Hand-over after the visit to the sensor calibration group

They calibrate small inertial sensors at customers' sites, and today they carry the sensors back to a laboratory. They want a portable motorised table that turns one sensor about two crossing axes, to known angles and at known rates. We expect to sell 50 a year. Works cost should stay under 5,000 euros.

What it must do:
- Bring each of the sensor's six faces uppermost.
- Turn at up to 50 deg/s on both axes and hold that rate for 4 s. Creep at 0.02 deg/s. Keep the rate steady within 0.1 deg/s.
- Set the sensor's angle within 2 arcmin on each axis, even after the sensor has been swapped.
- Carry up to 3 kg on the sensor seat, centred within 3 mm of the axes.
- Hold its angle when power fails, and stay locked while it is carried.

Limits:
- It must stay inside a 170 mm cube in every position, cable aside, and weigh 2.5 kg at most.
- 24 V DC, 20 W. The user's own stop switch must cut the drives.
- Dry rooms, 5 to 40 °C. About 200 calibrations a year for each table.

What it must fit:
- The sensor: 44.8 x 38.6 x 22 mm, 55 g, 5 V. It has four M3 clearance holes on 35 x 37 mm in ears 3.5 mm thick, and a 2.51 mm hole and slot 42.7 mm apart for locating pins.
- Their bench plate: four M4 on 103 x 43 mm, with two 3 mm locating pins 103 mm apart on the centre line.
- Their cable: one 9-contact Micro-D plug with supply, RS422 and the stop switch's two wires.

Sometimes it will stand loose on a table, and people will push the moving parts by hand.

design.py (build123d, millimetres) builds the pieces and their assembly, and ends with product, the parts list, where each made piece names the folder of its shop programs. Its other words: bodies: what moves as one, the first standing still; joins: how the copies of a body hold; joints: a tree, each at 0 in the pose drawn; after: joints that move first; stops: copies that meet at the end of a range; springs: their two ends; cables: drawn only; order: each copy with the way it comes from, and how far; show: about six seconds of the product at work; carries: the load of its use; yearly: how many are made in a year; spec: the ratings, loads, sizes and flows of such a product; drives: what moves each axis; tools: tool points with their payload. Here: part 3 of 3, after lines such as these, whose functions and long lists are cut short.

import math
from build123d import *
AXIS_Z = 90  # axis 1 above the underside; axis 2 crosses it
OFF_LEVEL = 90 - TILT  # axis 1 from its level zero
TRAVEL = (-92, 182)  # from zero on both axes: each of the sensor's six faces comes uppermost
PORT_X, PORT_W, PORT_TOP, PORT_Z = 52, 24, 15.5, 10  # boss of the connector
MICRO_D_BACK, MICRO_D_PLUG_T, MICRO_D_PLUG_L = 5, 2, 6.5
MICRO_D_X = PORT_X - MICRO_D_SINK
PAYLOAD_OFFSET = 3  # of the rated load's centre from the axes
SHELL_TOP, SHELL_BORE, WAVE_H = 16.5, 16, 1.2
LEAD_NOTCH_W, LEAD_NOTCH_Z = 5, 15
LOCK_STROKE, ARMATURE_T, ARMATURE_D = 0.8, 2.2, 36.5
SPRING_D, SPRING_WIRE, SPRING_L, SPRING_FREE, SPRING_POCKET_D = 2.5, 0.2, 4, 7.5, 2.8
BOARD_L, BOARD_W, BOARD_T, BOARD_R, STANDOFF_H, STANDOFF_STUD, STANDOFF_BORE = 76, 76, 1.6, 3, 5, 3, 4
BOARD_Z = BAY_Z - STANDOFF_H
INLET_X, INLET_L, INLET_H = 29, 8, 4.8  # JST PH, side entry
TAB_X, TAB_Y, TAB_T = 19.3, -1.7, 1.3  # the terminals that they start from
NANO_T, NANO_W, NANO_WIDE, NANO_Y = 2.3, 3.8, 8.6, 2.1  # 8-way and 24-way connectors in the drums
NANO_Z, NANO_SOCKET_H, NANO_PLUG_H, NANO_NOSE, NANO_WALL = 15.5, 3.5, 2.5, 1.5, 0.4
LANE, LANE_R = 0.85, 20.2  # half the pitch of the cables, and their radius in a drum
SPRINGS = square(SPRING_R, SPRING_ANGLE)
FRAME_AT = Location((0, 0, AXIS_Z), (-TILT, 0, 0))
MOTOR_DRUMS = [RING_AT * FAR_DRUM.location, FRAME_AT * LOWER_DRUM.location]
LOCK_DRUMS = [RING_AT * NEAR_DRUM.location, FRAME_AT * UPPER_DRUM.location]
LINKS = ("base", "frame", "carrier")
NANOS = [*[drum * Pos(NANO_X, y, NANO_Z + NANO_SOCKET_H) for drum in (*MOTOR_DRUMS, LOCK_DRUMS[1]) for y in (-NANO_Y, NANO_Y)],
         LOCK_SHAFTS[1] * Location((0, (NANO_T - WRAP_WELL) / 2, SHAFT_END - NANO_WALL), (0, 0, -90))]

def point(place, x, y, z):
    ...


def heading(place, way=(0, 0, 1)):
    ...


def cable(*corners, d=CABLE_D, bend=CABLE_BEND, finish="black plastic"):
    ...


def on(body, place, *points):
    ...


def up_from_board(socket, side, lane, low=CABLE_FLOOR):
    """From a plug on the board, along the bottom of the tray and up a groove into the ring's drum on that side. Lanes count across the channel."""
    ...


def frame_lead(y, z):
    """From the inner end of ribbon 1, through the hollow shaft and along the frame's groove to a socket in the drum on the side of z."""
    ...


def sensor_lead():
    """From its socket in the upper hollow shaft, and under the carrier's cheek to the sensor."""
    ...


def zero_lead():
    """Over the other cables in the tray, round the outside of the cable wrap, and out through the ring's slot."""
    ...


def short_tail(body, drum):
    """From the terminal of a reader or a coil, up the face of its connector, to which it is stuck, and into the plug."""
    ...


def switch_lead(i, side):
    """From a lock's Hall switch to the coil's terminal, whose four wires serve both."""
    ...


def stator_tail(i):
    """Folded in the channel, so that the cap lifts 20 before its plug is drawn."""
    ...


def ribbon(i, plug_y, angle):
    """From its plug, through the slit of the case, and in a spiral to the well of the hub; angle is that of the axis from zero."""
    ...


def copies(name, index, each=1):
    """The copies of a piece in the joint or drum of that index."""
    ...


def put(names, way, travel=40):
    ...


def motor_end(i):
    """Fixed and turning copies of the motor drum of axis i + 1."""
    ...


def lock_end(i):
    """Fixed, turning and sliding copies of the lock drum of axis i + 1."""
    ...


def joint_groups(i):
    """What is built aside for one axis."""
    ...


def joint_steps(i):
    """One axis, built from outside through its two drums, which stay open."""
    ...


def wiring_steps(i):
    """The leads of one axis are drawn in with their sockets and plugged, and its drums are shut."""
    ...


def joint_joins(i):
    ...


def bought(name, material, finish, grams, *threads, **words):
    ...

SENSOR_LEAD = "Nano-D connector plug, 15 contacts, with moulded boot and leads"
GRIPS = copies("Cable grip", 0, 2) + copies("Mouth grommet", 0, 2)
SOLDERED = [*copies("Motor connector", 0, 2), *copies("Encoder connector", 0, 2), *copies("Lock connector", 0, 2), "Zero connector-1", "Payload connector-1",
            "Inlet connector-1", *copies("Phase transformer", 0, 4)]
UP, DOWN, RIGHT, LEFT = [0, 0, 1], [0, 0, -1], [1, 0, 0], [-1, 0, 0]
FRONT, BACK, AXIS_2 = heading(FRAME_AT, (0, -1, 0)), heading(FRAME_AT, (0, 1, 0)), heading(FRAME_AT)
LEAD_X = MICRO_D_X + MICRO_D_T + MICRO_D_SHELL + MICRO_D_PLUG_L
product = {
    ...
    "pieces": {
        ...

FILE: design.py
        "Inertial sensor": bought("MEMS inertial measurement unit 44.8 x 38.6 x 22, 5 V 1.5 W", "aluminium", "#dcdad6 paint", 55),
        "Sensor plug": bought(SENSOR_LEAD, "aluminium", "#d9bfae paint", 1),
        "Sensor lead boot": bought(SENSOR_LEAD, "rubber", "black rubber", 0.5),
    },
    "bodies": {
        "base": ["Base-1", "Guard ring-1"],
        "frame": ["Outer frame-1", "Zero magnet-1", *copies("Frame trim weight", 0, 4), *GRIPS, *motor_end(0)[1], *lock_end(0)[1], *motor_end(1)[0], *lock_end(1)[0],
                  *copies("Drum socket", 2, 2), *copies("Drum plug", 2, 2), "Ribbon terminal-1"],
        "carrier": ["Carrier-1", "Counterweight-1", "Inertial sensor-1", "Sensor plug-1", "Sensor lead boot-1", *copies("Counterweight screw", 0, 4), *copies("Seat dowel", 0, 2),
                    *copies("Seat insert", 0, 4), *copies("Seat screw", 0, 4), *copies("Carrier trim weight", 0, 2), *motor_end(1)[1], *lock_end(1)[1], "Drum socket-7", "Drum plug-7"],
        "armature 1": lock_end(0)[2],
        "armature 2": lock_end(1)[2],
    },
    # Every screw, nut and trim weight is set with low-strength thread locker
    "joins": [
        *joint_joins(0), *joint_joins(1),
        *[[pin, "Guard ring-1", "press"] for pin in copies("Ring dowel", 0, 2)],
        *[[pin, "Carrier-1", "press"] for pin in copies("Seat dowel", 0, 2)],
        *[[name, "Control board-1", "solder"] for name in SOLDERED],  # only the header is soldered, and its plug pulls out
        *[[sleeving, clip, "clamp"] for side in (0, 1) for sleeving in copies("Groove sleeve", side, 2) for clip in copies("Cable clip", side, 2)],
        *[[grip, "Outer frame-1", "press"] for grip in GRIPS],
        *[[f"Drum plug-{k}", f"Drum socket-{k}", "press"] for k in range(1, len(NANOS) + 1)], ["Ribbon plug-1", "Ribbon socket-1", "press"],
        # One half of each connector sits on a pad of tape, which peels off
        *[[name, "Guard ring-1", "glue"] for name in (*copies("Drum socket", 0, 2), "Ribbon socket-1")],
        *[[name, "Outer frame-1", "glue"] for name in (*copies("Drum socket", 1, 2), *copies("Drum socket", 2, 2))],
        ["Ribbon terminal-1", "Wrap hub-1", "glue"], ["Drum plug-7", "Wrap hub-2", "glue"],
        *[[clip, "Base-1", "glue"] for clip in copies("Cable clip", 0, 4)],
        ["Zero magnet-1", "Outer frame-1", "glue"],
        ["Sensor plug-1", "Inertial sensor-1", "press"],  # held by its contacts' friction and two small jackscrews
    ],
    "joints": [
        {"name": "axis 1", "type": "hinge", "on": "base", "moves": "frame", "at": [0, 0, AXIS_Z], "axis": RIGHT, "range": [end - OFF_LEVEL for end in TRAVEL]},
        {"name": "axis 2", "type": "hinge", "on": "frame", "moves": "carrier", "at": [0, 0, AXIS_Z], "axis": AXIS_2, "range": list(TRAVEL)},
        # Both locks stand released, held in by their coils; without power the pins ride on their discs, and drop in at zero.
        # They stow the table for carrying; the absolute encoders keep the measuring zeros.
        {"name": "lock 1", "type": "slide", "on": "base", "moves": "armature 1", "at": point(LOCK_DRUMS[0], 0, 0, SHELL_TOP), "axis": RIGHT,
         "range": [0, LOCK_STROKE], "after": {"axis 1": -OFF_LEVEL}},
        {"name": "lock 2", "type": "slide", "on": "frame", "moves": "armature 2", "at": point(LOCK_DRUMS[1], 0, 0, SHELL_TOP), "axis": AXIS_2, "range": [0, LOCK_STROKE]},
    ],
    "stops": [stop for n in (1, 2) for stop in ({"joint": f"lock {n}", "at": 0, "between": [f"Armature-{n}", f"Magnet shell-{n}"]},
                                                {"joint": f"lock {n}", "at": LOCK_STROKE, "between": [f"Lock pin-{n}", f"Lock disc-{n}"]})],
    "springs": [{"copy": name, "from": [LINKS[i], point(LOCK_DRUMS[i], x, y, SHELL_TOP - SPRING_L)], "to": [f"armature {i + 1}", point(LOCK_DRUMS[i], x, y, SHELL_TOP)]}
                for i in (0, 1) for name, (x, y) in zip(copies("Lock spring", i, 4), SPRINGS)],
    # 60 N of preload at 16.6 mm radius and a friction of 0.2 give 0.2 N m.
    # "brake" is that same friction, which holds any angle without power; the locks catch only at zero
    "drives": [{"joint": f"axis {n}", "by": [f"Motor stator-{n}", f"Motor rotor-{n}"], "rated": 0.1, "peak": 0.2, "speed": 50, "brake": True} for n in (1, 2)],
    # The room in front of the seat takes 0.5 kg of steel at most (0.06 N m unbalanced); the counterweight balances only the 55 g sensor.
    "tools": [{"on": "Carrier-1", "at": point(FRAME_AT, 0, -PAYLOAD_OFFSET, 0), "payload_kg": 3}],
    "carries": [{"on": ["Carrier-1"], "newtons": 30}],

    # Rails: 24 V from the Micro-D, 0.8 A of a 2 A supply, through the slow 1.25 A fuse F1 and the series diode D5, which blocks a reversed supply.
    #   24 V motor rail, 0.45 A: out to the external stop switch and back on a pin of its own, so that the switch cuts both drives.
    #   5 V, 1 A from the step-down converter U1, with a resettable fuse in each branch that leaves the board. 3.3 V, 0.15 A from U2: controller U3 and transceivers.
    # Motor 1: full bridges U8, U9, 0.4 A peak, chokes L2, L3 and transformers T1, T2, which give 110 V; plug J2. Motor 2: U10, U11, L4, L5, T3, T4; plug J3.
    # Earth: from the Micro-D to the board's two plated screw pads and the base. The isolated 110 V windings return on it,
    #   and the screen of each motor's lead bonds its stator, cap and drum.
    # Lock 1: Q1, with its Hall switch on plug J6. Lock 2: Q2, plug J7. A capacitor gives each its 0.8 A pulse, and 5 V holds it with 0.19 A, so that a coil never takes over 0.9 W for long.
    # Encoder 1: U6, plug J4. Encoder 2: U7, plug J5. Zero sensor: plug J8. Inertial sensor, data and timing pulse: U5, plug J9. Host, RS422: U4, plug J1.
    # TVS arrays clamp the data lines at their plugs: D8 and D9 at J1, U12 at J4, U13 at J5, U14 at J9, with D10 for the timing pulse, whose input takes 3.3 V or 5 V.
    # Motor 2, encoder 2, lock 2 and the sensor cross axis 1 in ribbon 1; the sensor crosses axis 2 in ribbon 2.
    "cables": [
        *[cable(*up_from_board(socket, -1, lane), *on("base", MOTOR_DRUMS[0], (LANE_R, -lane * NANO_Y, NANO_Z))) for socket, lane in (("motor 1", -1), ("encoder 1", 1))],
        cable(*up_from_board("lock 1", 1, -1), *on("base", LOCK_DRUMS[0], (TAB_X, TAB_Y, LEAD_NOTCH_Z))),
        zero_lead(),
        *[cable(*up_from_board(socket, 1, lane), *on("base", LOCK_DRUMS[0], (LANE_R, (lane - 1) * LANE, NANO_Z)))
          for socket, lane in (("motor 2", -3), ("encoder 2", 1), ("imu", 3), ("lock 2", 5))],
        ribbon(0, 0, OFF_LEVEL), *[frame_lead(y, z) for y in (-LANE, LANE) for z in (-LANE, LANE)],
        ribbon(1, LANE, 0), sensor_lead(),
        stator_tail(0), stator_tail(1), short_tail("base", MOTOR_DRUMS[0]), short_tail("frame", MOTOR_DRUMS[1]), short_tail("frame", LOCK_DRUMS[1]),
        *[switch_lead(i, side) for i in (0, 1) for side in (-1, 1)],
        {"d": 2.4, "finish": "white plastic", "through": [["base", [MICRO_D_X - MICRO_D_BACK, 0, PORT_Z], [-1, 0, 0]],
                                                          ["base", [INLET_X + INLET_L / 2, 0, BOARD_Z - BOARD_T - INLET_H / 2], [-1, 0, 0]]]},
        *[{"d": 1.8, "finish": finish, "through": [["base", [LEAD_X, y, PORT_Z + z], RIGHT], ["base", [LEAD_X + 10.5, y, PORT_Z + z - 0.5], [1, 0, -0.1]]]}
          for y, z, finish in ((-2.9, 1, "white plastic"), (-2.9, -1, "grey plastic"), (-1, 1, "white plastic"), (1, 1, "black plastic"))],
    ],
    "order": [
        *joint_groups(0), *joint_groups(1),
        {"group": "hub 1", "steps": [{"put": ["Wrap hub-1"]}, put(["Ribbon terminal-1"], RIGHT)]},
        {"group": "hub 2", "steps": [{"put": ["Wrap hub-2"]}, put(["Drum plug-7"], AXIS_2), put(["Drum socket-7"], heading(MOTOR_DRUMS[1]))]},
        {"group": "zero sensor", "steps": [{"put": ["Zero sensor-1"]}, put(["Sensor nut-1"], LEFT)]},
        {"group": "carrier", "steps": [
            {"put": ["Carrier-1"]}, put(copies("Seat insert", 0, 4), FRONT), put(["Counterweight-1"], BACK), put(copies("Counterweight screw", 0, 4), BACK), put(copies("Seat dowel", 0, 2), FRONT),
            put(["Carrier trim weight-1"], LEFT), put(["Carrier trim weight-2"], RIGHT)]},
        {"group": "frame", "steps": [
            {"put": ["Outer frame-1"]}, put(["Zero magnet-1"], RIGHT), put(["@carrier"], FRONT), *joint_steps(1)]},
        {"group": "gimbal", "steps": [
            {"put": ["Guard ring-1"]}, put(copies("Ring dowel", 0, 2), DOWN), put(copies("Entry grommet", 0, 2), DOWN), put(["@frame"], UP, 90),
            *joint_steps(0), put(["@zero sensor"], RIGHT), *wiring_steps(0), *wiring_steps(1),
            put(copies("Cable grip", 0, 2), LEFT, 5), put(["Mouth grommet-1"], heading(MOTOR_DRUMS[1]), 6), put(["Mouth grommet-2"], AXIS_2, 6),
            put(copies("Frame trim weight", 0, 4), heading(MOTOR_DRUMS[1]))]},
        {"group": "board", "steps": [{"put": ["Control board-1"]}, put(SOLDERED, DOWN)]},
        {"put": ["Base-1"]},
        put(copies("Board standoff", 0, 4), DOWN), put(["@board"], DOWN), put(copies("Board screw", 0, 4), DOWN),
        put(["Micro-D socket-1"], RIGHT), put(copies("Jackpost", 0, 2), RIGHT),
        # The gimbal's leads go down through the deck's slots as it is lowered. The slit sleeving is pushed up over them and clipped, and they are plugged in from below
        put(["@gimbal"], UP, 70), put(copies("Ring screw", 0, 4), UP), put(copies("Groove sleeve", 0, 4), DOWN, 70),
        *[{"put": copies("Cable clip", side, 2), "path": [[inward, 0, 0], [0, -60, 0]]} for side, inward in enumerate((3, -3))],
        put(["Bottom cover-1"], DOWN), put(copies("Cover screw", 0, 6), DOWN),
        {"group": "sensor", "steps": [{"put": ["Inertial sensor-1"]}, put(["Sensor plug-1", "Sensor lead boot-1"], AXIS_2)]},
        put(["@sensor"], FRONT, 60), put(copies("Seat screw", 0, 4), FRONT),
        put(["Micro-D plug-1"], RIGHT), put(copies("Jackscrew", 0, 2), RIGHT),
    ],
    "show": [
        *[{"move": {"axis 1": first - OFF_LEVEL, "axis 2": second}, "seconds": 1.8, "steady": True} for first, second in ((90, 90), (0, 180), (-90, 90), (0, 0))],
        {"move": {"lock 1": LOCK_STROKE, "lock 2": LOCK_STROKE}, "seconds": 0.2},
        {"move": {"lock 1": 0, "lock 2": 0}, "seconds": 0.2},
    ],
    "spec": {"grams": 2200, "volts": 24, "watts": 20},
}
